A supplier of printing cells, which sells to makers of precast concrete and to machine builders, needs a floor-mounted six-axis robot arm that prints concrete. Its print head meters the mortar and mixes a liquid admixture into it just before the nozzle. Today its customers fit general-purpose arms and home-made heads, which clog, leak and take hours to clean.

The arm works in halls at 5 to 45 °C, in dust, splashed mortar and washing water. Crews must be able to clean the mixing parts and change the parts that wear with the head on the robot. Some customers want a shorter arm with the same spares and no new foundry patterns.

Mortar arrives at 2 to 6 bar through a DN25 hose with a camlock coupling, and admixture through a 6 mm tube. The supplier's own cabinet holds the controller and the drives. The maker is a robot builder with castings, machining and sheet metal at hand, but it can't grind gear teeth.

| Target or limit | Value |
|---|---|
| Payload at the tool face, head included | 150 kg |
| Reach, base axis to wrist centre | 3.2 m |
| Swing of the base | at least 300° |
| Mortar flow | at least 5 l/min |
| Repeatability at the nozzle | within 1 mm |
| Mass with head | at most 1,700 kg |
| Floor space of the fixed base, without plugs | at most 800 × 1,250 mm |
| Sealing of the arm's joints, motors and electrics | IP67 |
| Supply | 400 V three-phase, 3 kW on average |
| Tool face | ISO 9409-1, 160 mm circle |
| Volume | 200 a year |
| Works cost | at most €70,000 |

**Design reasoning**

**Holding 150 kg at three metres**

The worst case is the arm stretched out level. I split the reach into 320 mm from the base axis to the shoulder, a 1,280 mm lower arm, and an upper arm of 1,592.5 mm that lies 200 mm above the elbow. The lower arm leans forward by up to 85°, which gives 320 + 1,280 × sin 85° + √(1,592.5² + 200²) = 3,200 mm.

At the shoulder the payload pulls with 150 × 9.81 × 3.08 = 4.5 kN m. The links add an estimated 8.5 kN m, so the shoulder has to hold about 13 kN m. A drive alone would need a reducer of about twice the rating and would burn current while standing still, against a 3 kW average. A counterweight 0.6 m behind the axis would need 6,700 / (9.81 × 0.6) = 1,140 kg to carry half of it, and the whole robot may weigh only 1,700 kg. So I use springs.

A drawbar runs from a crank pin 128 mm from the shoulder axis into a can that swings on trunnions behind the arm. Two packs of nested springs stand end to end in the can. One pack has a rate of about 368 N/mm. With the arm forward it is squeezed from 432 to about 289.5 mm, which gives 368 × 142.5 = 52 kN. The lever there is 127 mm, so the balancer carries 6.7 kN m and leaves the drive about 6.3. With the lower arm near 55° and the upper arm level it leaves the most, about 6.9, because force and lever are both smaller there. When the arm is upright the pin is near dead centre, and the balancer hardly turns it. Two short packs don't buckle as one long one might. A guide that slides on the drawbar stands between them.

That pull acts in the middle of the lower arm. If the arm hung from one side, 52 kN would tilt its reducer by at least 52 × 0.1 = 5.2 kN m on top of everything else. So the arm runs between a reducer on the left and a spherical roller bearing in a cradle on the right. The reducer locates it sideways, and the bearing floats by 0.5 mm each way. Frame and cradle each hold one trunnion.

**Six drives**

I choose bought servos with brakes and resolvers, and cycloidal reducers with their own main bearings on axes 1, 2, 3 and 6. Torques are in N m.

| Axis | Rated | What asks for it | Motor × ratio | Limit of reducer or gearbox |
|---|---|---|---|---|
| 1 | 3,100 | 0.75 rad/s² on about 4,000 kg m² | 36 × 185 = 6,660 | 3,136 |
| 2 | 6,500 | about 6,900 left by the balancer near 55° | 42 × 203.5 = 8,550 | 7,000 |
| 3 | 4,900 | payload 2,650, links about 2,200 | 36 × 192.75 = 6,940 | 4,900 |
| 4 | 1,135 | 150 kg at 0.77 m | 8 × 168 = 1,340 | 110 × 24 = 2,640 |
| 5 | 1,135 | 150 kg at 0.77 m | 8 × 184.4 = 1,475 | 150 × 9.2 = 1,380 |
| 6 | 570 | 150 kg at 0.385 m | 4.5 × 161 = 725 | 600 |

The main bearings of axis 1 take 21 kN m of tilting. At that moment, with the arm over a corner, the worst of the eight M24 floor anchors pulls about 14 kN. Axis 1 is hollow, so one harness rises through its middle, with 1,400 mm of free length to take the twist. A pin on the frame meets a stop on the base just past 170° each way. At the drive's peak of 7,800 N m it takes 7,800 / 0.25 = 31 kN, 79 mm from the root of its 36 mm neck, which is 540 MPa. An overrun at full speed bends the pin, which is then replaced. Its neck takes up to 4.4 kJ, but with the arm stretched out the overrun brings ½ × 4,000 × 1.75² = 6.1 kJ, so the stop misses its need, and whether the base stays whole there is to be tested. Before release the stop, with the web that it meets on the base, must be strengthened to take at least those 6.1 kJ and what the motor adds while the pin bends. A thicker neck also pushes harder on its seat in the frame and on the main bearings of axis 1, so the neck's size and travel have to be worked out together with these and the web.

**Castings, and an arm that can be shortened**

Base, frame, cradle, lower arm, arm housing, fork and tilt housing are sand-cast in ductile iron. At 200 a year patterns pay, while weldments of these shapes would cost long hours of welding and straightening. Casting asks for draft, cores that can be held, and stock on the milled faces.

The upper arm could be one long tube. I make it a short iron shaft in two taper roller bearings, and bolt on two identical aluminium tubes of 410 mm. One pattern serves both, and a shorter arm leaves one out. Each weighs about 11 kg, against 28 in iron, and that weight hangs beyond the elbow. Even the full peak torque of axis 3 would put less than 50 MPa on their thinnest section.

**Tight gears without a gear grinder**

Axes 4 and 5 need slim drives, so each has two spur stages behind a bought gearbox. The motor of axis 5 lies inside the tube and drives through a right-angle gearbox; outside it would meet splashed mortar and printed walls. Sending eight gears out for grinding would cost money in every robot. Instead the flanks stay as hobbed and case-hardened, with 0.18 mm of backlash in the last mesh for what hardening moves. Each pinion shaft runs in two sleeves that are 0.3 mm eccentric. Their stems come out through the closed case, so the fitter turns the sleeves until 0.02 mm of play is left at the tightest place, and then clamps them. At the nozzle, 0.7 m from axis 5, that is 0.02 × 700 / 85.5 = 0.16 mm. Elsewhere in the turn the wheel's run-out adds to it. The first mesh isn't set this way: with the drive pinion of axis 4 its 0.16 to 0.3 mm of play would add about 0.5 to 1 mm whenever the load changes sides. With the last mesh, that could pass the 1 mm allowed. So axis 5 has a drive pinion of its own, matched in tooth thickness. It comes in five sizes, sorted after hardening, with teeth 0.12 to 0.28 mm thicker. The fitter sets the last mesh with a gauge pinion on the gearbox, measures the play that the first mesh has left, opens the case and presses on the thickest pinion that leaves at least 0.02 mm at the tightest place. Each time he shuts the case, he pushes the cover toward the wrist before he tightens it, so that its 0.03 mm of play on the dowels doesn't shift the setting. At most 0.06 mm is left there, which at the nozzle is 0.06 / 66 × 17 / 57 × 700 = 0.19 mm. Together the two meshes give 0.16 + 0.19 = 0.35 mm, to which run-out and the gearbox's own play add. Axis 4 keeps its first mesh as cut. With the nozzle 0.7 m from that axis, its two meshes give at most 0.02 / 144 × 700 + 0.16 / 84 × 14 / 96 × 700 = 0.29 mm.

**Mortar that sets in the head**

A gear pump would jam on the sand, and a piston pump's flow would pulse in the printed bead. I put an eccentric screw pump in the head: 16 ml a turn at 400 rpm is 6.4 l/min. Below it a fingered shaft mixes in the admixture, which three needles bring in at 45°. The parts that I make for the mortar's path are stainless steel. Each shaft has two seals with grease between them, and a hole behind the second lets out whatever leaks.

The chamber comes off by four screws, while the mixer shaft stays in its bearings. For the stator, the tie rods and four foot screws free the mixer block, which drops and comes out forward. The whole head hangs on two dowels and six screws. Its cowl is bent aluminium sheet, which needs no press tool, with a door and two hinged skirts.

**Cables, assembly and service**

A sealed box behind the base carries one power socket and one signal socket, the resolver board with its battery, and six brake release buttons. The harness passes through axis 1, the lower arm, over the elbow and into the tube. There a coil lets the wrist stand off in front of the arm while its four plugs are locked in the open.

Assembly goes upward: base and axis 1, frame, lower arm with reducer 2, then the balancer. Jack screws in its end plate hold the springs while the crank pin goes in. The cradle, the arm housing, the tubes and the tested wrist follow, and last the head, built and wired on a bench. Every gear case has a plug to fill it and one to drain it.

**Where it stands against the brief**

- Payload 150 kg: missed at the drives' ratings, and otherwise to be tested. With the lower arm near 55° axis 2 passes its rated torque by about 6%, and about 6,900 N m against its reducer's 7,000 is too close for estimated weights. Axes 2 and 3 work close to their rated torque at full stretch. A full load whose centre lies more than about 30 mm in front of the tool face takes axis 3 past its rating there. Before release axis 2 needs a stronger balancer or a larger drive, and axis 3 a larger drive.
- Reach: met with nothing to spare, 3,200 mm with the lower arm at its limit of 85°.
- Swing: met, 340°.
- Flow: 6.4 l/min by displacement; slip in the pump is to be tested.
- Repeatability: to be tested. When the load on axis 5 changes sides, its two meshes give up to 0.35 mm at their tightest places, and those of axis 4 give up to 0.29 mm when its own load changes sides; the run-out of the unground gears and the gearboxes' play add to both. All of it, with the play of the reducers on axes 1 to 3 and 6, has yet to be added up against the 1 mm.
- Mass: met by estimate at about 1,510 kg, though my own budget was 1,350.
- Floor space: met, 720 × 1,097 mm.
- IP67: to be tested. The cowl and the upper arm's tube only shield sealed units.
- Supply: 400 V met; the 3 kW average is to be tested.
- Tool face: met, with eleven M12 threads and a 12 mm pin hole on the 160 mm circle.
- Temperature: to be tested.
- Cleaning and change of wearing parts on the robot: met by the layout for stator, rotor and mixer; the pump's seals also need its gearbox off. The times are to be tested.
- Shorter arm: missed as drawn. Without one tube the same castings reach 2.8 m, but the motor of axis 5 then lies where the cable clamp and the leads' coil are, and both need a new place. That place and the harness's lengths have to be worked out, and the model doesn't have them.
- Mortar and admixture connections: met, by a DN25 camlock plug and a push-in coupling for the 6 mm tube.
- Volume: the processes suit 200 a year.
- Works cost: not costed, so the €70,000 isn't shown; prices for the bought drives, castings and machining must be gathered before release. Unground gears, one pattern for both tubes and bent sheet serve it.

Besides the misses above, two weak spots remain. The last gears of axis 5 bear an estimated 1,240 MPa on their flanks at rated torque, which needs a life test. The stop of axis 1 can't take an overrun at full speed with the arm stretched out, and the model still lacks the stronger stop and web.

With the head on, the controller keeps axis 5 within ±90°, short of its full ±130°. At 90° the upper arm reaches 116 mm from the wrist centre toward the head, whose rearmost screws lie at 161 mm.

design.py (build123d, millimetres) builds the pieces and their assembly, and ends with product, the parts list, where each made piece names the folder of its shop programs. Its other words: bodies: what moves as one, the first standing still; joins: how the copies of a body hold; joints: a tree, each at 0 in the pose drawn; loops: pins that close a linkage; couples: gears, screws, belts and cables; springs: their two ends; cables: drawn only; order: each copy with the way it comes from, and how far; show: about six seconds of the product at work; stands: false if it is held, hung or bolted down; mounted: what a wall, door or bench holds; yearly: how many are made in a year; spec: the ratings, loads, sizes and flows of such a product; drives: what moves each axis; tools: tool points with their payload; harnesses: wires and cables with their ends, holds and runs, cut to length; tolerances: datums, sizes and fits that matter, by piece. Part 1 of 6:

FILE: design.py
"""Six-axis concrete printing robot: a 150 kg, 3.2 m arm with a metering and mixing head."""

import math
from functools import cache
from typing import NamedTuple

from build123d import *


# ---- Skeleton. Each link is drawn in its own frame: x forward, y to the robot's left, z up, all axes at zero.
SHOULDER = (320, 780)  # axis 2: out, up
LOWER_ARM, ELBOW_OFFSET, UPPER_ARM, FLANGE = 1280, 200, 1592.5, 200
POSE_1, POSE_2, POSE_3, HEAD_HEADING, HEAD_LEAN = -33, -7, 35, -98, 1.5
RANGES = [(-170, 170), (-65, 85), (-180, 70), (-300, 300), (-130, 130), (-360, 360)]
SPEEDS = [100, 90, 90, 170, 120, 190]
TORQUES = [(3100, 7800), (6500, 17000), (4900, 12200), (1135, 2400), (1135, 2400), (570, 1500)]  # rated, peak

# ---- Shop sizes
PITCH = {3: 0.5, 4: 0.7, 5: 0.8, 6: 1, 8: 1.25, 10: 1.5, 12: 1.75, 16: 2, 20: 2.5, 24: 3, 25: 1.5, 13.157: 1.337, 20.955: 1.814, 33.249: 2.309, 36: 2, 40: 1.5, 47.803: 2.309}
G_QUARTER, G_HALF, G_ONE, G_UNION = 13.157, 20.955, 33.249, 47.803  # ISO 228 pipe threads
CLEARANCE = {3: 3.4, 4: 4.5, 5: 5.5, 6: 6.6, 8: 9, 10: 11, 12: 13.5, 16: 17.5, 20: 22, 24: 28}
HEAD_D = {3: 5.5, 4: 7, 5: 8.5, 6: 10, 8: 13, 10: 16, 12: 18, 16: 24, 20: 30}  # ISO 4762
LARGE_WASHER = {6: (6.4, 18, 1.6), 8: (8.4, 24, 2)}  # ISO 7093
KEY_AF = {3: 2.5, 4: 3, 5: 4, 6: 5, 8: 6, 10: 8, 12: 10, 16: 14, 20: 17}
STOCK, LEAD_IN, SLIP, TIGHT, SNUG = 3, 0.8, 0.04, 0.06, 0.03  # on cast faces; chamfer; off a spigot; onto a pressed shaft; at a small bearing's seat
EDGE_BREAK = 0.3  # on the cut edges that a hand meets. It is drawn on sheet and plate, which are brushed, and round the foot of the base; the other machined pieces are drawn without it
GASKET, GASKET_GAP, KEY, KEYWAY, LUG = 1, 0.8, 6, 2.8, 0.8
JOINTING = 0.3  # hard, oil-proof fibre under the gear covers, which keeps the setting of their bearings
NUT = {8: (13, 6.8), 12: (18, 10.8), 16: (24, 8)}  # ISO 4032; the M16 is thin, ISO 4035
GROOVE_WIDTH = 1.36  # in cords of its O-ring
GAUGE_PIN, MARK = 8, 3  # axes 1 to 3 are zeroed with a gauge pin through two holes, axes 4 to 6 by drilled marks
WHITE, BLUE = "#e4e4de paint", "#14168c paint"

# ---- Bought drives: sizes worked out from the loads
# Motor flanges, reducer carriers and the support cap are bedded on flange sealant, which is not drawn
# motor: square, length, spigot, bolt circle, screw, flange, shaft, shaft length
MAIN_MOTOR, WRIST_MOTOR, SMALL_MOTOR = (176, 330, 130, 200, 10, 15, 32, 50), (96, 240, 80, 110, 6, 10, 19, 50), (96, 190, 80, 110, 6, 10, 19, 35)
SHOULDER_MOTOR = (MAIN_MOTOR[0], 360, *MAIN_MOTOR[2:])
# Axis 5's gearbox: a 1:1 spiral bevel head takes only the motor's torque; a 4:1 planet stage lies behind the flange, and a 5:1 stage with the output bearings in front of it
BEVEL_FLANGE, BEVEL_HOLES, BEVEL_D, BEVEL_LENGTH, BEVEL_O_RING, BEVEL_STAGE = (92, 112, 30), (48, 96), 80, 150, (-11, 76, 2.5), (90, 44)
BEVEL_ADAPTER, BEVEL_BARREL, BEVEL_NOSE = 10, 60, (48, 28)  # its input housing: the motor flange's thickness, the bearing barrel, and the nose with its distance from the output's axis
# reducer: axis; levels of output face, flange, seat and end; diameters of carrier, spigot, flange and bore
REDUCER_1 = ("Z", 320, 430, 470, 480, 340, 380, 440, 130)
REDUCER_2 = ("Y", 100, 125, 190, 215, 300, 340, 395, 52)
REDUCER_3 = ("Y", -235, -205, -180, -110, 250, 280, 325, 52)
REDUCER_6 = ("X", 172, 155, 135, 100, 110, 140, 172, 30)
CARRIER_1_TOP, PLANETARY_LENGTH = 440, 90
# bearings and seals: bore, outside, width
TRUNNION_BEARING, SUPPORT_BEARING, EYE_BEARING, PINION_BEARING = (50, 90, 23), (80, 140, 33), (50, 90, 28), (20, 42, 15)
FRONT_BEARING, REAR_BEARING, TILT_BEARING, MIXER_BEARING = (150, 210, 38), (130, 180, 32), (100, 140, 20), (17, 40, 12)
FRONT_SEAL, MORTAR_SEAL, TUBE_SEAL = (210, 230, 15), (47, 7), (110, 130, 12)  # the mortar seals' bores are their shafts'

# ---- Base
BASE_TOP, TUNNEL_TOP, TUNNEL_ROOF, FOOT_TOP = 326, 262, 238, 40
DRUM = [(0, 0), (296, 0), (258, 270, 60), (236, 312, 20), (196, 314, 6), (190, BASE_TOP + STOCK), (0, BASE_TOP + STOCK)]
DRUM_ROOM = [(0, -10), (286, -10), (247, 266, 30), (225, 292, 20), (0, 292)]
FOOT = [(115, 235, 10), (240, 110, 10), (345, 205, 40), (345, 295, 30), (280, 360, 30), (190, 360, 40)]
FOOT_HOLES, GUIDE_HOLES = [(308, 238), (226, 322)], [(300, 295), (-300, -295)]
TUNNEL = [(-480, -135, 40), (-200, -135, 20), (-200, 135, 20), (-480, 135, 40)]
CABLE_HOLE, CABLE_HOLE_D, STOP_RADIUS_1 = (-385, 0), 140, 250
# The stop of axis 1 is a web between a hollow pedestal and a buttress; it bears twice the force that bends the pin
STOP_PEDESTAL, STOP_WEB, STOP_BUTTRESS, PEDESTAL_WALL = (271, 122, 150, 336), (260, 72, 31, 396), (300, 36, 110, 436), 12  # middle, depth, width, top
BOTTOM_PLATE_D, BOTTOM_CIRCLE, BOTTOM_EAR, BOTTOM_SEAT = 550, 596, 26, 12  # the slack of the harness lies on this plate, clear of the floor

# ---- Connection box
BOX_TOP, BOX_LEDGE, BOX_FLOOR, PLATE, LID = 448, 428, 270, 3.04, 4.76
# The plate is drawn down metal to metal, by screws in blind holes outside the gasket, which lies in a rebate
RECESS, SCREW_ROW, REBATE, BOX_WINDOW, LID_GASKET, REBATE_DEPTH, BONDED_SEAL = 30, 39, 46, 56, 3, 2.4, (3.6, 7.5, 1)  # the first four: in from the rim's edge
BOX_DRAINS = [(-556, 180), (-370, 180)]  # notches through the rim, down to the ledge
BOX_RIM = [(-735, -195, 18), (-285, -195, 18), (-285, 195, 18), (-735, 195, 18)]
BOX_FOOT = [(-670, -188, 18), (-293, -188, 18), (-293, 188, 18), (-670, 188, 18)]
# The sockets stand on a pad of the rear wall, so that their hoods stay below the rim and all that axis 1 swings over it
SOCKET_FACE, SOCKET_WALL, SOCKET_PAD, POWER_SOCKET, SIGNAL_SOCKET = -724, 13, (-110, 150, 336), (55, 376), (-65, 376)  # the pad: sides, bottom
MEASURING_BOARD, MEASURING_BOARD_AT, BRAKE_BOARD, BRAKE_BOARD_AT = (170, 100), (-565, -50), (130, 60), (-500, 100)
BOARD_INSET, STANDOFF, BUTTON_PITCH, BUTTON_ROW = 5, 15, 20, 15
GUARD, GUARD_HOLE, BOX_VENT = (136, 31.75, 12.7), 17, (-641, 320)

# ---- Frame and cradle
DECK_BOTTOM, DECK_TOP, DECK_CAST, FRAME_PARTING, CHEEK_OUTSIDE, MOTOR_2_FACE = 470, 500, 504, 200, 240, 320
DECK = [(-320, FRAME_PARTING), (-300, 0, 200), (-245, -322, 60), (445, -322, 60), (490, FRAME_PARTING), (470, 280, 40), (-280, 280, 40)]
LEFT_HORN = [(-295, 480, 4), (-135, 480, 4), (-145, 720, 150), (-330, 950, 200), (-385, 1015, 50), (-568, 1015, 60), (-568, 862, 70), (-390, 790, 120), (-310, 640, 150)]
CHEEK_LEG = [(140, 480, 4), (465, 480, 4), (570, 625, 45), (520, 760, 20), (150, 760, 20)]
TIE_WALL, MOTOR_1_BAY, TIE_WALL_OUTSIDE = [(-285, 480, 4), (255, 480, 4), (255, 552, 25), (110, 665, 60), (-170, 665, 60), (-285, 560, 40)], (-133, 138, 260), 284  # ties horn to cheek, outside motor 1
TIE_POCKETS = [[(-262, 504, 12), (-157, 504, 12), (-157, 636, 25), (-262, 552, 20)], [(162, 504, 10), (235, 504, 10), (235, 540, 10), (162, 596, 8)]]
LIFTING_EAR, LIFTING_EYE = [(330, 900, 10), (528, 800, 10), (535, 1050, 40), (400, 1050, 30)], (478, 995)
MOTOR_1_AT, TRUNNION, TRUNNION_FACE = (-25, 155), (-490, 935), 183  # motor 1
STOP_RADIUS_2, STOP_ANGLES_2, LUG_ANGLE_2 = 245, (-49, 129), 30  # from upright, forward
STOP_SHANK, STOP_DAMPER, STOP_BODY, STOP_BOSS = (50, 55), (39, 58, 36), (56, 41), 96
# The pin of axis 1 holds the drive's peak torque at 540 MPa. At full speed its neck bends, takes up to 4.4 kJ, and the pin is replaced. With the arm stretched out at least 6.1 kJ arrive, so pin and web must still be made stronger
STOP_SHANK_1, STOP_NECK_1, STOP_BUFFER_1 = 70, (36, 128), (35, 54, 50)
CRADLE_INSIDE, CRADLE_OUTSIDE, SUPPORT_SHOULDER, CAP_SEAT, END_FLOAT = -248, -320, -266, -304, 0.5  # reducer 2 locates the arm, and the support bearing floats
CRADLE = [(-225, 496, 4), (415, 496, 4), (415, 600, 100), (440, 700, 100), (440, 912, 122), (-80, 915, 420), (-280, 945, 150), (-385, 980, 40), (-562, 1004, 45), (-562, 880, 60), (-365, 835, 25), (-365, 640, 80)]
CRADLE_PANEL = [(-345, 650, 50), (-230, 545, 30), (60, 545, 30), (60, 872, 14), (-110, 878, 300), (-345, 915, 25)]
CRADLE_ROOM = [(-348, 650, 60), (-235, 540, 30), (395, 540, 25), (400, 660, 20), (215, 680, 40), (190, 897, 25), (-90, 900, 300), (-290, 930, 100), (-405, 964, 20), (-405, 865, 15), (-348, 850, 20)]
CRADLE_BOSSES, CRADLE_EYE = [(-300, 838), (-115, 838), (-300, 690), (-115, 690)], (-208, 718)

# ---- Balancer: x along the drawbar, from the trunnions
CRANK_RADIUS, CRANK_ANGLE = 128, 168  # the pin in the lower arm is near dead centre when the arm is upright
CAN_R, CAN_WALL, CAN_JOINT, CAN_END, CAN_NOSE, CAN_SEAT, CAN_FLANGE_R, CAN_BOSS = 164, 7, -125, -490, 385, 295, 188, 176
DRAWBAR_D, DRAWBAR, DRAWBAR_FLATS, EYE_SHANK, PISTON, RING_BACK = 50.8, 1030, 46, 110, 18, -24
EYE_STUD, TRACK, WIPER = (24, 80, 36), (310, 190), (DRAWBAR_D, 63.5, 7)  # stud: size, length, in the eye; the piston's bored track: diameter, length
# Two packs of nested springs stand end to end, with a guide between them that slides on the drawbar. Their ends are ground; the outer ones are right-handed, the inner ones left-handed
OUTER_SPRING, INNER_SPRING, SPRING_FREE = (290, 36, 4.5), (210, 26, 5.5), 432  # outside, wire, active coils; they pull 29 to 52 kN
SPRING_GUIDE, SPRING_STEP, PILOT_PLAY = 30, 18, 1  # each inner seat lies a step in front of the outer one, and each end has a pilot

# ---- Lower arm. Rows: z, back, front, outer side, inner side, where the inner side ends behind
ARM_ROWS = [(0, -170, 170, -236, 96, -140), (110, -150, 175, -237, 97, -125), (210, -80, 178, -238, 95, -45), (320, -28, 180, -243, 85, 20),
            (430, -22, 178, -258, 55, 35), (560, -52, 160, -292, -15, 25), (690, -94, 138, -332, -80, -15), (820, -139, 116, -366, -128, -75),
            (950, -180, 104, -384, -172, -125), (1070, -183, 104, -386, -214, -150), (1180, -158, 112, -374, -234, -138), (1280, -124, 124, -330, -236, -112)]
ARM_WALL, ARM_FACET, ARM_PARTING, ARM_LEAN = 11, 52, -150, 0.1  # the parting leans out with the arm
FOOT_RIGHT, FOOT_LEFT, SLOT_RIGHT, SLOT_LEFT, ELBOW_FACE, SCOOP_FLOOR = -238, 104, -208, 64, -231, -265
SLOT = [(-245, -245, 200), (245, -245, 200), (245, 240, 45), (-245, 240, 45)]
SCOOP = [(-118, 1398, 116), (-128, 1108, 45), (-20, 1108, 45), (118, 1215, 90), (118, 1398, 116)]
ARM_RAILS, ARM_BOSSES = (-98, -22), [(-122, 1020, -394), (8, 1035, -394), (-70, 745, -358), (50, 760, -362)]
ARM_SEAM, ARM_STRIPS, RAIL_HOLES = 3, [(40, 236, 90), (40, 215, 90), (25, 194, 60)], (930, 960, 985, 1085)  # the ridge along the parting; raised strips: middle, length
ELBOW_R, ELBOW_DAMPER, LINER = 144, (-80, 1092), 3
SLOT_LINER = [(-160, -160, 158), (166, -160, 158), (160, 205, 15), (-30, 205, 15), (-160, 105, 100)]

# ---- Arm housing and axis 4
GEAR_FACE_4, GEAR_FLOOR_4, GEARBOX_FACE_4, HOUSING_NOSE, MOTOR_3_FACE = -173, -110, -94, 200, 4
GEAR_CASE_R, NOSE_R, IDLER_ANGLE_4, DRIVE_ANGLE_4 = 166, 123, 18, -62
SHAFT_END, REAR_SHOULDER, FRONT_SHOULDER, SHAFT_FLANGE = -138, -68, 140, 500
EXTENDER, COLLAR_R, COLLAR_FLANGE, COLLAR_CIRCLE, COLLAR_SPIGOT, SPIGOT_HEIGHT = 410, 116, 26, 206, 170, 8


# ---- Spur stages of axes 4 and 5
class Train(NamedTuple):
    """A pinion shaft with its intermediate gear, and the wheel that it drives."""
    pinion_teeth: int
    wheel_teeth: int
    wheel_width: int
    idler_teeth: int
    idler_width: int
    idler_bore: int

    @property
    def pinion_to(self):
        return PINION_FROM + self.wheel_width + 4

    @property
    def length(self):
        return self.pinion_to + self.idler_width + PINION_FROM


TRAIN_4, TRAIN_5 = Train(14, 96, 34, 84, 16, 35), Train(17, 57, 40, 66, 20, 42)
MODULE, SHIFT, FIRST_MODULE, DRIVE_TEETH, DRIVE_WIDTH, DRIVE_BORE, PINION_FROM, SHIM = 3, 0.3, 2, 24, 22, 22, 17, 0.5
# Each pinion shaft runs in two eccentric sleeves, which turn in their seats. With the case shut, both are set alike by the flats of their stems,
# until the last mesh has 0.02 of play at its tightest place; then their nuts clamp them.
# The flanks stay as hobbed and hardened, with backlash for what the quench moves, where a gear grinder would finish them
BACKLASH, SLEEVE_D, ECCENTRIC = {MODULE: 0.09, FIRST_MODULE: 0.08}, 50, 0.3  # off each gear's teeth
# Axis 5's drive pinion has thicker teeth, chosen from five sizes up to 0.28 to close the first mesh. With the sleeves at the middle of their travel, this one leaves 0.04 of play
PINION_MATCH = 0.12
SLEEVE_BOTTOM, STEM_WALL, STEM_D, STEM_LENGTH, STEM_FLATS = 5, 10, 16, 23, 13
RATIOS = {1: 185, 2: 203.5, 3: 192.75, 4: 7, 5: 20, 6: 161}  # of the bought reducers and gearboxes

# ---- Wrist: from the wrist centre, gears on +y
FORK_GAP, GEAR_FLOOR_5, GEAR_FACE_5, HARNESS_FACE, CHEEK_R, CROTCH = 90, 110, 136, -113, 105, -135
TILT_SIDE, TILT_SEAT, SEAL_BOSS, TILT_SHOULDER, GEAR_COVER_TOP, HARNESS_COVER_TOP = 84, 81, 86, 93, 199, -146
BEVEL_SEAT, TILT_BACK, MOTOR_COVER_TOP = 108, -62, -102

# ---- Head: x out of the flange, z up
HEAD_SHIFT, ADAPTER, SPINE, SHEET, BEND_R = 70, 25, 19.05, 1.9, 6  # the head's middle lies beside the flange's
COWL_TOP, COWL_BROW, COWL_SEAM, COWL_BOTTOM, DOOR_SEAM = 642, 495, -175, -540, 160
COWL_PLAN = [(235, 170), (275, 153), (300, 123)]  # side, facet, front
SKIRT_TAPER, HINGE_HEIGHTS, LATCH_HEIGHT, HEAD_SOCKET, HEAD_COUPLING = 30, (564, 240, -54), -225, (102, 430), (102, 337)
PUMP_X, MIXER_X, BRACKET_TOP, INLET_BOTTOM, BLOCK_TOP, BLOCK_BOTTOM, BLOCK_FRONT = 115, 205, 310, 102, -60, -161.6, 262
INLET_Z, PASSAGE_Z, NEEDLE_Z, CHAMBER, NOZZLE, NEEDLE_ANGLES = 205, -122, -235, 290, 112, (60, 180, 300)
DOSER_AT, DOSER_PITCH, FINGER_PITCH, FINGERS = (105, 0), 34, 17, 10
SKIRT_BACK, SKIRT_HINGE_Y, SKIRT_HINGE_HEIGHTS, ADAPTER_SIZE = 4.76, 110, (-290, -470), (190.5, 280)
PUMP_SHAFT_D, PUMP_ROD_D, JOINT_SOCKET, JOINT_PIN, LANTERN, MIXER_HOUSING, FINGER = 32, 20, (21, 22), 8, 17, 60, (5, 28)
WORM_D, WORM_THROW, WORM_PITCH = 25, 2, 40  # 4 x throw x diameter x twice the pitch is 16 ml a turn
# With door and skirts open, the four screws of its foot and the tie rods free the mixer block; it drops off the stator and comes out to the front, and the stator is wound down off the rotor
BLOCK_FOOT = (127, 15.875)
UNION_FACE, UNION_GASKET, UNION_COLLAR, UNION_NUT = 62, (26, 44, 2), (44.5, 4), (60, 19)  # flat-faced union G1 1/2, ISO 228
RISER_X, RISER_BEND, RISER_TOP, RISER_D, RISER_CLAMP = -4, 57, 410, 33.7, 332  # the mortar pipe rises behind the spine, clear of the wrist


# ---- Drawing aids. A side is "+Y" or the like; a level lies along its axis; spots and outlines lie across it.
def sign(side):
    return -1 if side[0] == "-" else 1


def spot(side, level, at=(0, 0)):
    u, v = at[:2]
    return Vector(*{"X": (level, u, v), "Y": (u, level, v), "Z": (u, v, level)}[side[-1]])


def way(side):
    return spot(side, sign(side))


def seat(side, level, at=(0, 0)):
    return Location(Plane(spot(side, level, at), x_dir=spot(side, 0, (1, 0)), z_dir=way(side)))


def polar(radius, angle, centre=(0, 0)):
    return (centre[0] + radius * math.cos(math.radians(angle)), centre[1] + radius * math.sin(math.radians(angle)))


def circle_of(d, count, start=0, centre=(0, 0)):
    return [polar(d / 2, start + 360 * k / count, centre) for k in range(count)]


def oblong(width, height, radius=0, centre=(0, 0)):
    return [(centre[0] + u * width / 2, centre[1] + v * height / 2, radius) for u, v in ((-1, -1), (1, -1), (1, 1), (-1, 1))]


def radius_of(corner):
    return corner[2] if len(corner) > 2 else 0


def rounded(points, radii):
    """A closed wire through corners, each with its radius."""
    corners, edges = [], []
    for before, p, after, r in zip(points[-1:] + points, points, points[1:] + points, radii):
        a, b = (before - p).normalized(), (after - p).normalized()
        half = math.acos(max(-1, a.dot(b))) / 2
        corners.append((p + a * (r / math.tan(half)), p + (a + b).normalized() * (r / math.sin(half) - r), p + b * (r / math.tan(half))) if r else (p,))
    for corner, following in zip(corners, corners[1:] + corners):
        if len(corner) == 3:
            edges.append(Edge.make_three_point_arc(*corner))
        if (following[0] - corner[-1]).length > 1e-6:
            edges.append(Edge.make_line(corner[-1], following[0]))
    return Wire(edges)


def sketch(outline, axis, level):
    return rounded([spot(axis, level, p) for p in outline], [radius_of(p) for p in outline])


def inset(outline, by):
    """The outline moved inward; its radii follow."""
    points, moved = [complex(*p[:2]) for p in outline], []
    turn = math.copysign(1, sum((a.conjugate() * b).imag for a, b in zip(points, points[1:] + points)))
    for before, p, after, corner in zip(points[-1:] + points, points, points[1:] + points, outline):
        a, b, r = (p - before) / abs(p - before), (after - p) / abs(after - p), radius_of(corner)
        q = p + 1j * turn * by * (a + b) / (1 + (b / a).real)
        moved.append((q.real, q.imag, r and max(r - by * math.copysign(1, turn * (b / a).imag), 2)))
    return moved


def round_circles(circles):
    """The outline of a belt round circles (u, v, radius), given anticlockwise."""
    normals, outline = [], []
    for (u, v, r), (u2, v2, r2) in zip(circles, circles[1:] + circles):
        normals.append(math.degrees(math.atan2(v2 - v, u2 - u) - math.acos((r - r2) / math.hypot(u2 - u, v2 - v))))
    for (u, v, r), start, end in zip(circles, normals[-1:] + normals, normals):
        quarter = (end - start) % 360 / 4
        outline += [(*polar(r / math.cos(math.radians(quarter)), start + k * quarter, (u, v)), r) for k in (1, 3)]
    return outline


def prism(outline, axis, start, end):
    return Solid.extrude(Face(sketch(outline, axis, start)), spot(axis, end - start))


def slab(outline, axis, start, end, edge=0, draft=1.5):
    """A drafted block: full size at start, with a rounded edge at its end."""
    height, slope, sense = abs(end - start), math.tan(math.radians(draft)), math.copysign(1, end - start)
    steps = [(0, 0), (height, height * slope)]
    if edge:
        steps[1:] = [(height - edge + edge * math.sin(a), (height - edge) * slope + edge * (1 - math.cos(a))) for a in map(math.radians, (0, 22.5, 45, 67.5, 90))]
    return Solid.make_loft([sketch(inset(outline, by), axis, start + sense * up) for up, by in steps], ruled=True)


def cored(outline, mouth, floor):
    """A hollow along Y, with its core's print beyond the mouth."""
    return slab(outline, "Y", mouth, floor, 6, 2).fuse(slab(outline, "Y", mouth, mouth + math.copysign(30, mouth - floor), draft=2))


def turned(profile, axis="Z", centre=(0, 0)):
    """A body of revolution from (radius, level) corners."""
    wire = rounded([spot(axis, p[1], polar(p[0], 37, centre)) for p in profile], [radius_of(p) for p in profile])
    return Solid.revolve(Face(wire), 360, Axis(spot(axis, 0, centre), spot(axis, 1)))


def ring(bore, d, start, end, axis="Z", centre=(0, 0)):
    return turned([(bore / 2, start), (d / 2, start), (d / 2, end), (bore / 2, end)], axis, centre)


def boss(d, axis, start, end, centre=(0, 0), draft=10):
    """A cast boss, d across at its end."""
    return turned([(0, start), (d / 2 + abs(end - start) * math.tan(math.radians(draft)), start), (d / 2, end, 2), (0, end)], axis, centre)


def flange(outline, start, end):
    """A cast flange across X, with draft to both sides of y = 0; the outline may be a diameter."""
    blank = prism(outline, "X", start - 9, end + 9) if isinstance(outline, list) else ring(0, outline, start - 9, end + 9, "X")
    reach = blank.bounding_box().max.Y + 1
    swell = reach * math.tan(math.radians(1.1))
    return blank & prism([(start - swell, 0), (start, reach), (end, reach), (end + swell, 0), (end, -reach), (start, -reach)], "Z", -2 * reach, 2 * reach)


def broken(profile, *corners, by=LEAD_IN):
    """The profile with lead-in chamfers at the corners of these numbers."""
    out = []
    for k, p in enumerate(profile):
        near = (profile[k - 1], profile[(k + 1) % len(profile)])
        out += [tuple(a + (b - a) * by / math.dist(p, q) for a, b in zip(p, q)) for q in near] if k in corners else [p]
    return out


def tooth_gaps(module, teeth, start, end, shift=0, thicker=0):
    """What the hob takes: involute gaps, with a tooth on +x."""
    pressure = math.radians(20)
    pitch_r = module * teeth / 2
    base_r, root_r, tip_r = pitch_r * math.cos(pressure), pitch_r + (shift - 1.25) * module, pitch_r + (shift + 1.1) * module
    thick = (module * (math.pi / 2 + 2 * shift * math.tan(pressure)) - BACKLASH[module] + thicker) / (2 * pitch_r) + math.tan(pressure) - pressure

    def flank(r, hand):
        roll = math.acos(min(1, base_r / r))
        return Vector(*polar(r, 180 / teeth + hand * (180 / teeth - math.degrees(thick - math.tan(roll) + roll))), start)

    low = max(base_r, root_r + 0.2)
    left, right = ([flank(low + (tip_r - low) * (k / 4) ** 1.5, hand) for k in range(5)] for hand in (-1, 1))
    root = [left[0], flank(root_r, -1), flank(root_r, 1), right[0]]
    arcs = [left[:3], left[2:], right[:3], right[2:], (right[-1], flank(tip_r, 0), left[-1])]
    wire = Wire([*map(Edge.make_line, root, root[1:]), *(Edge.make_three_point_arc(*arc) for arc in arcs)])
    gap = Solid.extrude(Face(wire), (0, 0, end - start))
    return [gap.rotate(Axis.Z, 360 * k / teeth) for k in range(teeth)]


def remove(*solids):
    add(list(solids), mode=Mode.SUBTRACT)


# ---- Machined features: the pieces subtract them, and the programs cut them
class Cut(NamedTuple):
    """face, bore, fit (a bore with a lead-in), back (a spot face behind a hole), spigot, drill, ream, tap: round, at spots. skim, pocket: spots is an outline."""
    kind: str
    side: str
    top: float
    floor: float
    d: float = 0
    spots: list = [(0, 0)]
    inner: float = 0  # the diameter that is free already, or that a spigot keeps

    def solids(self):
        if self.kind in ("skim", "pocket"):
            return [prism(self.spots, self.side, self.floor, self.top)]
        r, up = self.d / 2, sign(self.side)
        profile = [(0, self.top), (r, self.top), (r, self.floor), (0, self.floor)]
        if self.kind == "spigot":
            kept = self.inner / 2
            profile = [(kept - LEAD_IN, self.top), (r, self.top), (r, self.floor), (kept, self.floor), (kept, self.top - up * LEAD_IN)]
        if self.kind == "fit":
            profile[1:2] = [(r + LEAD_IN, self.top), (r, self.top - up * LEAD_IN)]
        if self.kind in ("drill", "ream", "tap"):
            d, shoulder, tip = self.pilot()
            profile[3:] = [(0, tip)] if self.kind == "drill" else [(d / 2, self.floor), (d / 2, shoulder), (0, tip)]
        return [turned(profile, self.side, at) for at in self.spots]

    def pilot(self):
        """The drill: its size, and the levels of its shoulder and of its 140 degree point."""
        less, further = {"drill": (0, 0), "ream": (0.2, 0.5), "tap": (PITCH.get(self.d), 1.6 * PITCH.get(self.d, 0))}[self.kind]
        d = round(self.d - less + 0.01, 1) if self.d - less < 13 else round(2 * (self.d - less)) / 2
        shoulder = self.floor - sign(self.side) * further
        return d, shoulder, shoulder - sign(self.side) * (d / 2 * math.tan(math.radians(20)) if d <= 25 else 0)


class Bolts(NamedTuple):
    """A set of cap screws: the heads bear at one level, and the thread begins at another."""
    size: int
    length: int
    side: str
    head: float
    face: float
    spots: list

    def holes(self, top=None, end=None):
        """Clearance holes, with counterbores or spot faces down from top."""
        through = Cut("drill", self.side, self.head, (self.face if end is None else end) - sign(self.side), CLEARANCE[self.size], self.spots)
        return [through] if top is None else [Cut("bore", self.side, top, self.head, HEAD_D[self.size] + (2 if self.size > 6 else 1), self.spots), through]

    def tapped(self, to=None):
        return [Cut("tap", self.side, self.face, self.head - sign(self.side) * (self.length + 2 * PITCH[self.size]) if to is None else to, self.size, self.spots)]


def machine(cuts):
    if cuts:
        remove(*[solid for cut in cuts for solid in cut.solids()])


def threads_of(cuts):
    return [{"male": False, "d": c.d, "pitch": PITCH[c.d], "from": spot(c.side, c.top, at), "to": spot(c.side, c.floor, at)} for c in cuts if c.kind == "tap" for at in c.spots]


def stud(d, length):
    return [{"male": True, "d": d, "pitch": PITCH[d], "from": (0, 0, 0), "to": (0, 0, -length)}]


# ---- Bent sheet. A panel is (its parent's number, the corners of its outer face); all bends fold toward a point inside.
def laid_out(panels, inside):
    """Each panel less its bends, its inward normal, and the bends: parent, child, ends on the parent, way out of it, angle."""
    whole = [[Vector(p) for p in corners] for _, corners in panels]
    normals = [(c[1] - c[0]).cross(c[2] - c[0]).normalized() for c in whole]
    normals = [n * math.copysign(1, n.dot(Vector(inside) - c[0])) for n, c in zip(normals, whole)]
    flats, folds, bends = list(whole), [], []
    for child, (parent, _) in list(enumerate(panels))[1:]:
        a, b = [p for p in whole[child] if abs((p - whole[parent][0]).dot(normals[parent])) < 1e-3]
        angle = math.acos(normals[parent].dot(normals[child]))
        back, along, inward = (BEND_R + SHEET) * math.tan(angle / 2), (b - a).normalized(), {}
        for k, other in ((parent, child), (child, parent)):
            inward[k] = (normals[other] - normals[k] * math.cos(angle)).normalized()
            kept = []
            for p, q in zip(flats[k], flats[k][1:] + flats[k]):
                dp, dq = (p - a).dot(inward[k]) - back, (q - a).dot(inward[k]) - back
                kept += [p] * (dp > 0) + ([p + (q - p) * (dp / (dp - dq))] if dp * dq < 0 else [])
            flats[k] = kept
        folds.append((parent, child, a, b, along, inward, back, angle))
    for parent, child, a, b, along, inward, back, angle in folds:
        spans = [sorted((p - a).dot(along) for p in flats[k] if abs((p - a).dot(inward[k]) - back) < 1e-3) for k in (parent, child)]
        relief = [2 * SHEET * any(f[1] != child and min((end - f[2]).length, (end - f[3]).length) < 12 for f in folds) for end in (a, b)]
        ends = [a + inward[parent] * back + along * s for s in (max(s[0] for s in spans) + relief[0], min(s[-1] for s in spans) - relief[1])]
        bends.append((parent, child, ends, -inward[parent], angle))
    return flats, normals, bends


def fold(panels, inside):
    """The bends, and the panels with their free edges broken."""
    flats, normals, lines = laid_out(panels, inside)
    bends, sheets = [], []
    for parent, _, (a, b), out, angle in lines:
        n = normals[parent]
        section = broken([a, b, b + n * SHEET, a + n * SHEET], 0, 1, 2, 3, by=0.8 * EDGE_BREAK)
        bends.append(Solid.revolve(Face(Wire.make_polygon(section)), math.degrees(angle), Axis(a + n * (BEND_R + SHEET), out.cross(n))))
    for corners, n in zip(flats, normals):
        sheet = Solid.extrude(Face(Wire.make_polygon(corners)), n * SHEET)
        rim = [edge for edge in sheet.edges() if abs((edge % 0).dot(n)) < 0.5]
        bent = [edge for edge in rim if any(bend.distance_to(edge @ 0.5) < 0.01 for bend in bends)]
        sheet = sheet.chamfer(EDGE_BREAK, None, [edge for edge in rim if edge not in bent])
        for relief in [stretch for edge in bent for stretch in (edge - bends).edges() if stretch.length > 1]:
            across = (relief % 0).cross(n)
            sheet -= Solid.extrude(Face(Wire.make_polygon([relief @ 0 + v * EDGE_BREAK for v in (across, n, -across, -n)])), relief @ 1 - relief @ 0)
        sheets.append(sheet)
    add(bends + sheets)


def point(frame, *p):
    return (frame * Pos(*p)).position


def heading(frame, *v):
    return point(frame, *v) - frame.position


def wrist_angles(housing, lean=0):
    """Axes 4 to 6 with the head upright and on its heading."""
    head = housing.inverse() * Rot(0, 0, HEAD_HEADING) * Rot(lean, 0, 0)
    aim = heading(head, 1, 0, 0)
    roll, bend = math.degrees(math.atan2(-aim.Y, aim.Z)), -math.degrees(math.acos(aim.X))
    up = heading((Rot(roll, 0, 0) * Rot(0, bend, 0)).inverse() * head, 0, 0, 1)
    return roll, bend, math.degrees(math.atan2(-up.Y, up.Z))


AXIS_3, AXIS_4, CRANK = (0, LOWER_ARM), (0, ELBOW_OFFSET), polar(CRANK_RADIUS, CRANK_ANGLE)
ON_BASE = Location()
ON_FRAME = Rot(0, 0, POSE_1)
ON_SHOULDER = ON_FRAME * Pos(spot("Y", 0, SHOULDER))
ON_ARM = ON_SHOULDER * Rot(0, POSE_2, 0)
ON_ELBOW = ON_ARM * Pos(0, 0, LOWER_ARM)
ON_HOUSING = ON_ELBOW * Rot(0, POSE_3, 0)
POSE_4, POSE_5, POSE_6 = wrist_angles(ON_HOUSING, HEAD_LEAN)
ON_TUBE = ON_HOUSING * Pos(0, 0, ELBOW_OFFSET) * Rot(POSE_4, 0, 0)
ON_FORK = ON_TUBE * Pos(UPPER_ARM, 0, 0)
ON_TILT = ON_FORK * Rot(0, POSE_5, 0)
ON_DISC = ON_TILT * Rot(POSE_6, 0, 0)
ON_HEAD = ON_DISC * Pos(FLANGE, HEAD_SHIFT, 0)
POSE = [POSE_1, POSE_2, POSE_3, POSE_4, POSE_5, POSE_6]
TO_CRANK = point(ON_FRAME.inverse() * ON_ARM, spot("Y", 0, CRANK)) - spot("Y", 0, TRUNNION)
ON_CAN = ON_FRAME * Pos(spot("Y", 0, TRUNNION)) * Rot(0, -math.degrees(math.atan2(TO_CRANK.Z, TO_CRANK.X)), 0)
ON_EYE = ON_CAN * Pos(TO_CRANK.length, 0, 0)
PISTON_FACE = TO_CRANK.length - EYE_SHANK - DRAWBAR
SPRING_FITTED = (CAN_SEAT - PISTON_FACE - SPRING_GUIDE) / 2
ON_COLLARS = [ON_TUBE * Pos(SHAFT_FLANGE + k * EXTENDER, 0, 0) for k in range(3)]
FORK_ROOT = SHAFT_FLANGE + 2 * EXTENDER - UPPER_ARM


# ---- Gear centres
def centres(train):
    """Of the last mesh, and of the first."""
    return MODULE * (train.pinion_teeth + train.wheel_teeth) / 2, FIRST_MODULE * (DRIVE_TEETH + train.idler_teeth) / 2


IDLER_4 = polar(centres(TRAIN_4)[0], IDLER_ANGLE_4, AXIS_4)
DRIVE_4 = polar(centres(TRAIN_4)[1], DRIVE_ANGLE_4, IDLER_4)
IDLER_5, DRIVE_5 = (-centres(TRAIN_5)[0], 0), (-sum(centres(TRAIN_5)), 0)
SLEEVE_4, SLEEVE_5 = polar(ECCENTRIC, IDLER_ANGLE_4 - 90, IDLER_4), polar(ECCENTRIC, 90, IDLER_5)
CASE_5_CORNERS = [(FORK_ROOT + 31, z) for z in (38, -38)]
GEAR_CASE_4 = round_circles([(*AXIS_4, GEAR_CASE_R), (*DRIVE_4, 74), (*IDLER_4, 106)])
GEAR_CASE_5 = round_circles([(0, 0, CHEEK_R), (*IDLER_5, CHEEK_R - 1), *[(*at, 30) for at in CASE_5_CORNERS], (*IDLER_5, CHEEK_R - 1)])
HARNESS_CHEEK = round_circles([(0, 0, 94), (-185, 0, 62)])
BACK_WALL = ADAPTER + SPINE + SHEET

# ---- Screws: size, length, side, level of the heads, level of the thread, spots. Class 12.9 in the arm; all are set with thread lock, which is not drawn
CARRIER_1_BOLTS = Bolts(16, 120, "+Z", 418, REDUCER_1[1], circle_of(290, 18))
CASE_1_BOLTS = Bolts(12, 40, "+Z", 488, DECK_BOTTOM, [p for p in circle_of(410, 30, 6) if p[1] < 160])
TUBE_BOLTS = Bolts(4, 16, "+Z", DECK_CAST, DECK_TOP - 4, circle_of(122, 3, 35))
BOX_BOLTS = Bolts(8, 25, "+Z", BOX_FLOOR - 2, TUNNEL_TOP, oblong(80, 180, 0, (CABLE_HOLE[0] - 15, 0)))
BOTTOM_BOLTS = Bolts(6, 16, "-Z", BOTTOM_SEAT - PLATE, BOTTOM_SEAT, circle_of(BOTTOM_CIRCLE, 4, 45))
PLATE_ROW = inset(BOX_RIM, SCREW_ROW)
PLATE_BOLTS = Bolts(6, 16, "+Z", BOX_LEDGE + LID, BOX_LEDGE, [(x + (x2 - x) * k / 4, y + (y2 - y) * k / 4) for (x, y, _), (x2, y2, _) in zip(PLATE_ROW, PLATE_ROW[1:] + PLATE_ROW) for k in range(4)])
CRADLE_BOLTS = Bolts(16, 55, "-Z", DECK_BOTTOM, DECK_TOP, [(x, -284) for x in range(-100, 400, 120)])
CRADLE_DOWELS = [(-40, -284), (320, -284)]
CASE_2_BOLTS = Bolts(12, 70, "+Y", CHEEK_OUTSIDE, REDUCER_2[3], circle_of(368, 32))
CARRIER_2_BOLTS = Bolts(16, 120, "+Y", 196, REDUCER_2[1], [p for p in circle_of(250, 24) if math.dist(p, CRANK) > 45])
CAP_BOLTS = Bolts(8, 20, "-Y", CAP_SEAT - 8, CAP_SEAT, circle_of(162, 6))
CAN_BOLTS = Bolts(8, 30, "-X", CAN_JOINT - 14, CAN_JOINT, circle_of(356, 12, 15))
END_BOLTS = Bolts(8, 30, "-X", CAN_END - 12.7, CAN_END, circle_of(358, 4))
# Off the robot the piston rests on the jack screws, which set the eye to the crank pin; in service they are backed off and locked
JACK_BOLTS = Bolts(12, 60, "-X", CAN_END - 35, END_BOLTS.head, circle_of(226, 4))
PISTON_BOLT = Bolts(20, 50, "-X", -PISTON, 0, [(0, 0)])
RING_BOLTS = Bolts(6, 20, "-Z", RING_BACK - LARGE_WASHER[6][2], -PISTON, circle_of(276, 3))
CASE_3_BOLTS = Bolts(10, 45, "-Y", REDUCER_3[2], REDUCER_3[3], circle_of(303, 32))
CARRIER_3_BOLTS = Bolts(16, 55, "-Y", SCOOP_FLOOR, REDUCER_3[1], circle_of(184, 18))
COVER_4_BOLTS = Bolts(6, 20, "-X", GEAR_FACE_4 - 10, GEAR_FACE_4, [polar(GEAR_CASE_R - 8, a, AXIS_4) for a in range(90, 271, 36)] + [polar(98, a, IDLER_4) for a in (10, 75)] + [polar(66, a, DRIVE_4) for a in (-15, -75)] + [(118, 64)])
COVER_4_DOWELS, FIXTURE_HOLE = [polar(GEAR_CASE_R - 8, 180, AXIS_4), polar(98, 42, IDLER_4)], polar(GEAR_CASE_R - 8, 108, AXIS_4)
COVER_5_DOWELS = [polar(98, 0), (FORK_ROOT + 8, 0)]
WHEEL_4_BOLTS = Bolts(10, 35, "-Z", 12, TRAIN_4.wheel_width - 5, circle_of(108, 12))
COLLAR_BOLTS = Bolts(12, 50, "-X", -COLLAR_FLANGE, 0, circle_of(COLLAR_CIRCLE, 12, 15))
COLLAR_PIN, COLLAR_PLAY = [(0, 100)], 0.06  # the play comes off the spigot, so that it goes in together with the pin
WHEEL_5_BOLTS = Bolts(12, 70, "+Y", 134, TILT_SEAT, circle_of(74, 10))
STUB_BOLTS = Bolts(8, 40, "-Y", -107, -TILT_SEAT, circle_of(78, 6))
COVER_5_BOLTS = Bolts(6, 65, "+Y", GEAR_FACE_5 + 54, GEAR_FACE_5, [polar(98, a) for a in (-90, -30, 30, 90)] + [polar(97, a, IDLER_5) for a in (-90, 90)] + [polar(23, a, at) for a, at in zip((145, -145), CASE_5_CORNERS)])
HARNESS_BOLTS = Bolts(6, 35, "-Y", HARNESS_FACE - 24, HARNESS_FACE, [polar(86, a) for a in (-100, -35, 35, 100)] + [polar(54, a, (-185, 0)) for a in (-120, 120)] + [(-80, z) for z in (-73, 73)])
MOTOR_COVER_BOLTS = Bolts(5, 40, "-X", TILT_BACK - 31, TILT_BACK, oblong(106, 104))
CASE_6_BOLTS = Bolts(6, 30, "+X", REDUCER_6[2], REDUCER_6[3], circle_of(157, 16, 11.25))
DISC_BOLTS = Bolts(10, 25, "+X", 181, REDUCER_6[1], circle_of(76, 10))
TOOL_PIN, *TOOL_HOLES = circle_of(160, 12, 90)  # ISO 9409-1-160-11-M12
TOOL_BOLTS = Bolts(12, 30, "+X", FLANGE + 12, FLANGE, TOOL_HOLES)
SPINE_BOLTS = Bolts(10, 40, "-X", 0, ADAPTER, [(y - HEAD_SHIFT, z) for y in (-50, 0, 50) for z in (-122, 122)])  # outside the tool disc: the head comes off by these six
SPINE_DOWELS = [(76 - HEAD_SHIFT, z) for z in (-88, 88)]
RISER_BOLTS = Bolts(6, 70, "-X", 2 * RISER_X - ADAPTER, ADAPTER, [(y, RISER_CLAMP) for y in (-26, 26)])
COWL_BOLTS = Bolts(6, 12, "+X", BACK_WALL, ADAPTER + SPINE, [(y, z) for y in (-95, 95) for z in (130, 580)])
HEAD_EARTH = Bolts(5, 10, "+X", BACK_WALL + LUG, ADAPTER + SPINE, [(-95, 530)])
SKIRT_BOLTS = Bolts(6, 16, "+X", ADAPTER + SPINE + SKIRT_BACK, ADAPTER + SPINE, [(y, z) for y in (-85, 85) for z in (-195, -235)])
BRACKET_BOLTS = Bolts(8, 40, "-X", ADAPTER, BACK_WALL, [(y, BRACKET_TOP - 10) for y in (-45, -28, 28, 45)])  # beside the riser, above the adapter
BLOCK_BACK = BACK_WALL + BLOCK_FOOT[1]
BLOCK_BOLTS = Bolts(8, 20, "-X", BACK_WALL + 9, BLOCK_BACK, [(y, z) for y in (-28, 28) for z in (-95, -148)])
FOOT_BOLTS = Bolts(8, 35, "+X", BLOCK_BACK, ADAPTER + SPINE, [(y, z) for y in (-54, 54) for z in (-82, -150)])
DOSER_BOLTS = Bolts(6, 20, "+X", BACK_WALL + 8, ADAPTER + SPINE, [(DOSER_AT[0] + y, DOSER_AT[1] + 75) for y in (-35, 5)])
INLET_BOLTS = Bolts(6, 20, "+Z", BRACKET_TOP - 11, BRACKET_TOP - 20, circle_of(68, 4, 45, (PUMP_X, 0)))
TIE_BOLTS = Bolts(8, 190, "+Z", INLET_BOTTOM + 15, BLOCK_TOP, circle_of(96, 4, 45, (PUMP_X, 0)))
CHAMBER_BOLTS = Bolts(6, 20, "-Z", BLOCK_BOTTOM - 10, BLOCK_BOTTOM, circle_of(72, 4, 45, (MIXER_X, 0)))
MIXER_TOP = BLOCK_TOP + MIXER_HOUSING
MIXER_BOLTS = Bolts(6, 45, "+Z", MIXER_TOP + 35, MIXER_TOP, oblong(44, 70))
HOUSING_BOLTS = Bolts(6, 60, "+Z", BLOCK_TOP + 50, BLOCK_TOP, circle_of(72, 4, 20))
SOCKET_BOLTS = Bolts(4, 10, "-Z", -SHEET, 0, oblong(32, 130))  # bulkhead housing, size 24B
POWER_BOLTS = Bolts(4, 20, "-X", SOCKET_FACE - 12, SOCKET_FACE, [(POWER_SOCKET[0] + y, POWER_SOCKET[1] + z) for z, y, _ in SOCKET_BOLTS.spots])
MOTOR_BOLTS = Bolts(6, 20, "-Z", -10, 0, circle_of(WRIST_MOTOR[3], 4, 45))  # in the motor's own frame
MOTOR_5_BOLTS = MOTOR_BOLTS._replace(length=MOTOR_BOLTS.length + BEVEL_ADAPTER, face=BEVEL_ADAPTER)
BEVEL_BOLTS = Bolts(6, 20, "+Y", BEVEL_SEAT + 10, BEVEL_SEAT, oblong(*BEVEL_HOLES, 0, DRIVE_5))
MAIN_MOTOR_BOLTS = Bolts(10, 30, "-Z", -15, 0, circle_of(MAIN_MOTOR[3], 4, 45))


def about(cuts, centre, along=0):
    """The cuts moved to another centre, and along their axis."""
    return [c._replace(top=c.top + along, floor=c.floor + along, spots=[(p[0] + centre[0], p[1] + centre[1]) for p in c.spots]) for c in cuts]


def motor_seat(motor, side, level, centre, through=None):
    """Pilot and four tapped holes for a motor or gearbox."""
    _, _, spigot, circle, screw, *_ = motor
    depth = {10: 18, 6: 12}[screw]
    return [Cut("fit", side, level, level - sign(side) * 4, spigot, [centre]), Cut("tap", side, level, level - sign(side) * (through or depth), screw, circle_of(circle, 4, 45, centre))]


def port(side, top, level, floor, at, thread=G_QUARTER, face=22):
    """A tapped hole in a spot face."""
    return [Cut("bore", side, top, level, face, [at]), Cut("tap", side, level, floor, thread, [at])]


def mark(side, level, *spots):
    return Cut("drill", side, level + sign(side), level - sign(side), MARK, list(spots))


def sleeve_seat(side, top, bearing_end, at):
    """For an eccentric sleeve, and for its stem through the wall."""
    floor = bearing_end - sign(side) * SLEEVE_BOTTOM
    return [Cut("fit", side, top, floor, SLEEVE_D, [at]), Cut("fit", side, floor, floor - sign(side) * (STEM_WALL + 4), STEM_D + 0.1, [at])]


def nut_seat(side, level, at):
    return Cut("bore", side, level + sign(side) * 5, level, 34, [at])


def trunnion_seat(side):
    face, inward = -sign(side) * TRUNNION_FACE, -sign(side)
    return [Cut("face", side, face - inward * 6, face, 150, [TRUNNION]), Cut("fit", side, face, face + inward * 35, TRUNNION_BEARING[1] - 0.02, [TRUNNION]),
            Cut("bore", side, face + inward * 35, face + inward * (35 + END_FLOAT), 78, [TRUNNION])]


# ---- Cable clamps: frame, side and level of the tapped face, spot, bundle, height, the way the cable runs
class Clamp(NamedTuple):
    body: str
    frame: Location
    side: str
    level: float
    at: tuple
    bore: int
    height: int
    turn: float
    width: int = 28
    finish: str = "zinc steel"

    def place(self):
        return self.frame * seat(self.side, self.level, self.at) * Rot(0, 0, self.turn)

    def cuts(self, rise=8, depth=14):
        return port(self.side, self.level + sign(self.side) * rise, self.level, self.level - sign(self.side) * depth, self.at, 8, 18)

CLAMPS = {
    "base": Clamp("base", ON_BASE, "-Z", TUNNEL_ROOF + 2, (-285, 0), 38, 120, 0),
    "deck": Clamp("frame", ON_FRAME, "+Z", DECK_TOP, (150, -72), 38, 62, -10),
    "cheek": Clamp("frame", ON_FRAME, "+Z", DECK_TOP, (100, 155), 29, 37, 90),
    "arm foot": Clamp("lower arm", ON_ARM, "+Y", -215, (80, 300), 29, 110, 90),
    "scoop": Clamp("lower arm", ON_ARM, "-Y", -262, (-55, 1150), 29, 55, 90),
    "elbow": Clamp("arm housing", ON_HOUSING, "+Z", 326, (100, -30), 29, 26, 90, 110, WHITE),
    "tail": Clamp("arm housing", ON_HOUSING, "-X", GEAR_FACE_4 - 22, (225, 200), 20, 45, -45),
    "tube": Clamp("upper arm", ON_COLLARS[0], "+Y", -80, (200, 0), 20, 52, 0),
    "head": Clamp("head", ON_HEAD, "+X", BACK_WALL, (-110, 255), 10, 50, 90),
    "cradle": Clamp("frame", ON_FRAME, "-Y", CRADLE_OUTSIDE + 2, (385, 640), 31, 110, 110),
    "arm side": Clamp("lower arm", ON_ARM, "-Y", -396, (ARM_RAILS[0], RAIL_HOLES[-1]), 31, 30, 55),
}


# ---- Base
FEET, ZERO_1 = [(1, 1), (-1, 1), (-1, -1), (1, -1)], (STOP_BUTTRESS[0], 0)
PEDESTAL, PEDESTAL_TOP = oblong(*STOP_PEDESTAL[1:3], 24, (STOP_PEDESTAL[0], 0)), STOP_PEDESTAL[3]
ANCHORS = [(u * x, v * y) for u, v in FEET for x, y in FOOT_HOLES]  # for M24 x 100
BASE_CUTS = [
    Cut("skim", "-Z", -6, 0, spots=oblong(840, 740, 0, (-68, 0))), *CLAMPS["base"].cuts(), Cut("bore", "-Z", 0, BOTTOM_SEAT, 48, BOTTOM_BOLTS.spots), *BOTTOM_BOLTS.tapped(),
    Cut("face", "+Z", BASE_TOP + 6, BASE_TOP, 390), Cut("fit", "+Z", BASE_TOP, REDUCER_1[1], REDUCER_1[5]), Cut("bore", "+Z", REDUCER_1[1], 290, 130),
    *CARRIER_1_BOLTS.tapped(287), Cut("pocket", "+Z", TUNNEL_TOP + 6, TUNNEL_TOP, spots=oblong(250, 340, 26, (-408, 0))),
    Cut("bore", "+Z", TUNNEL_TOP, TUNNEL_ROOF - 2, CABLE_HOLE_D, [CABLE_HOLE]), *BOX_BOLTS.tapped(TUNNEL_ROOF - 6),
    Cut("bore", "+Z", FOOT_TOP + 4, FOOT_TOP, 48, ANCHORS), Cut("drill", "+Z", FOOT_TOP, -0.5, CLEARANCE[24], ANCHORS), Cut("ream", "-Z", 0, 25, 12, GUIDE_HOLES),
    Cut("ream", "+Z", STOP_BUTTRESS[3], STOP_BUTTRESS[3] - 14, GAUGE_PIN, [ZERO_1])]
LEVELLING_HOLES = Cut("tap", "+Z", FOOT_TOP + 2, -7, 10, [(u * 268, v * 335) for u, v in FEET] + [(u * 290, v * 195) for u, v in FEET])


def base_core():
    return [turned(DRUM_ROOM), slab(inset(TUNNEL, 10), "Z", -10, TUNNEL_ROOF, 6), slab(inset(PEDESTAL, PEDESTAL_WALL), "Z", -10, PEDESTAL_TOP - 26, 6)]


@cache
def base_casting():
    with BuildPart() as casting:
        add(turned([(0, -STOCK), (DRUM[1][0], -STOCK), *DRUM[2:]]))
        for u, v in FEET:
            add(slab([(u * x, v * y, r) for x, y, r in FOOT], "Z", -STOCK, FOOT_TOP + 2, 6))
            rib = Solid.make_loft([sketch(oblong(150, 22, 8, (325, 0)), "Z", 30), sketch(oblong(22, 12, 5, (255, 0)), "Z", 240)], ruled=True)
            add(rib.rotate(Axis.Z, math.degrees(math.atan2(v * 1.05, u))))
        add(slab(TUNNEL, "Z", -STOCK, TUNNEL_TOP + STOCK, 8))
        add(slab(PEDESTAL, "Z", -STOCK, PEDESTAL_TOP, 3))
        add([slab(oblong(depth, width, 12, (middle, 0)), "Z", PEDESTAL_TOP, top) for middle, depth, width, top in (STOP_WEB, STOP_BUTTRESS)])
        remove(*base_core())
    return casting.part


def milled_base():
    with BuildPart() as base:
        add(base_casting())
        machine([*BASE_CUTS, LEVELLING_HOLES])
    return base.part


def make_base():
    with BuildPart() as base:
        add(milled_base())
        chamfer(base.faces().sort_by(Axis.Z)[0].outer_wire().edges(), EDGE_BREAK)
    return base.part


def make_bottom_plate():
    with BuildPart() as plate:
        with BuildSketch():
            Circle(BOTTOM_PLATE_D / 2)
            for turn in (45, -45):
                SlotCenterToCenter(BOTTOM_CIRCLE, BOTTOM_EAR, turn)
        extrude(amount=PLATE)
        with Locations(*BOTTOM_BOLTS.spots):
            Hole(CLEARANCE[BOTTOM_BOLTS.size] / 2)
    return plate.part


def in_rim(by, radius):
    return [(x, y, radius) for x, y, _ in inset(BOX_RIM, by)]


def socket_pad(face, wall=0):
    right, left, _ = SOCKET_PAD
    return [(face, right + wall, 8), (BOX_FOOT[0][0], right + wall, 8), (BOX_FOOT[0][0], left - wall, 8), (face, left - wall, 8)]


def board_holes(size):
    return [p[:2] for p in oblong(size[0] - 2 * BOARD_INSET, size[1] - 2 * BOARD_INSET)]


ON_MEASURING_BOARD = Pos(*MEASURING_BOARD_AT, BOX_FLOOR + 4 + STANDOFF) * Rot(0, 0, -90)
ON_BRAKE_BOARD = Pos(*BRAKE_BOARD_AT, BOX_LEDGE - STANDOFF - 1.6)
MEASURING_POSTS = [tuple(point(ON_MEASURING_BOARD, *p))[:2] for p in board_holes(MEASURING_BOARD)]
BRAKE_POSTS = [tuple(point(ON_BRAKE_BOARD, *p))[:2] for p in board_holes(BRAKE_BOARD)]
BUTTONS = [((k - 2.5) * BUTTON_PITCH, BUTTON_ROW) for k in range(6)]
BATTERY_AT, GROMMET_AT, GROMMET_D, BOX_VENT_FACE = (-590, 88), (-397, 0), 100, -188
BOX_EARTH = Bolts(5, 8, "+Z", BOX_FLOOR + 4 + LUG, BOX_FLOOR + 4, [(-638, 125)])
BATTERY_BOLTS = Bolts(4, 10, "+Z", BOX_FLOOR + 7, BOX_FLOOR + 4, [(BATTERY_AT[0], BATTERY_AT[1] + y) for y in (-42, 42)])
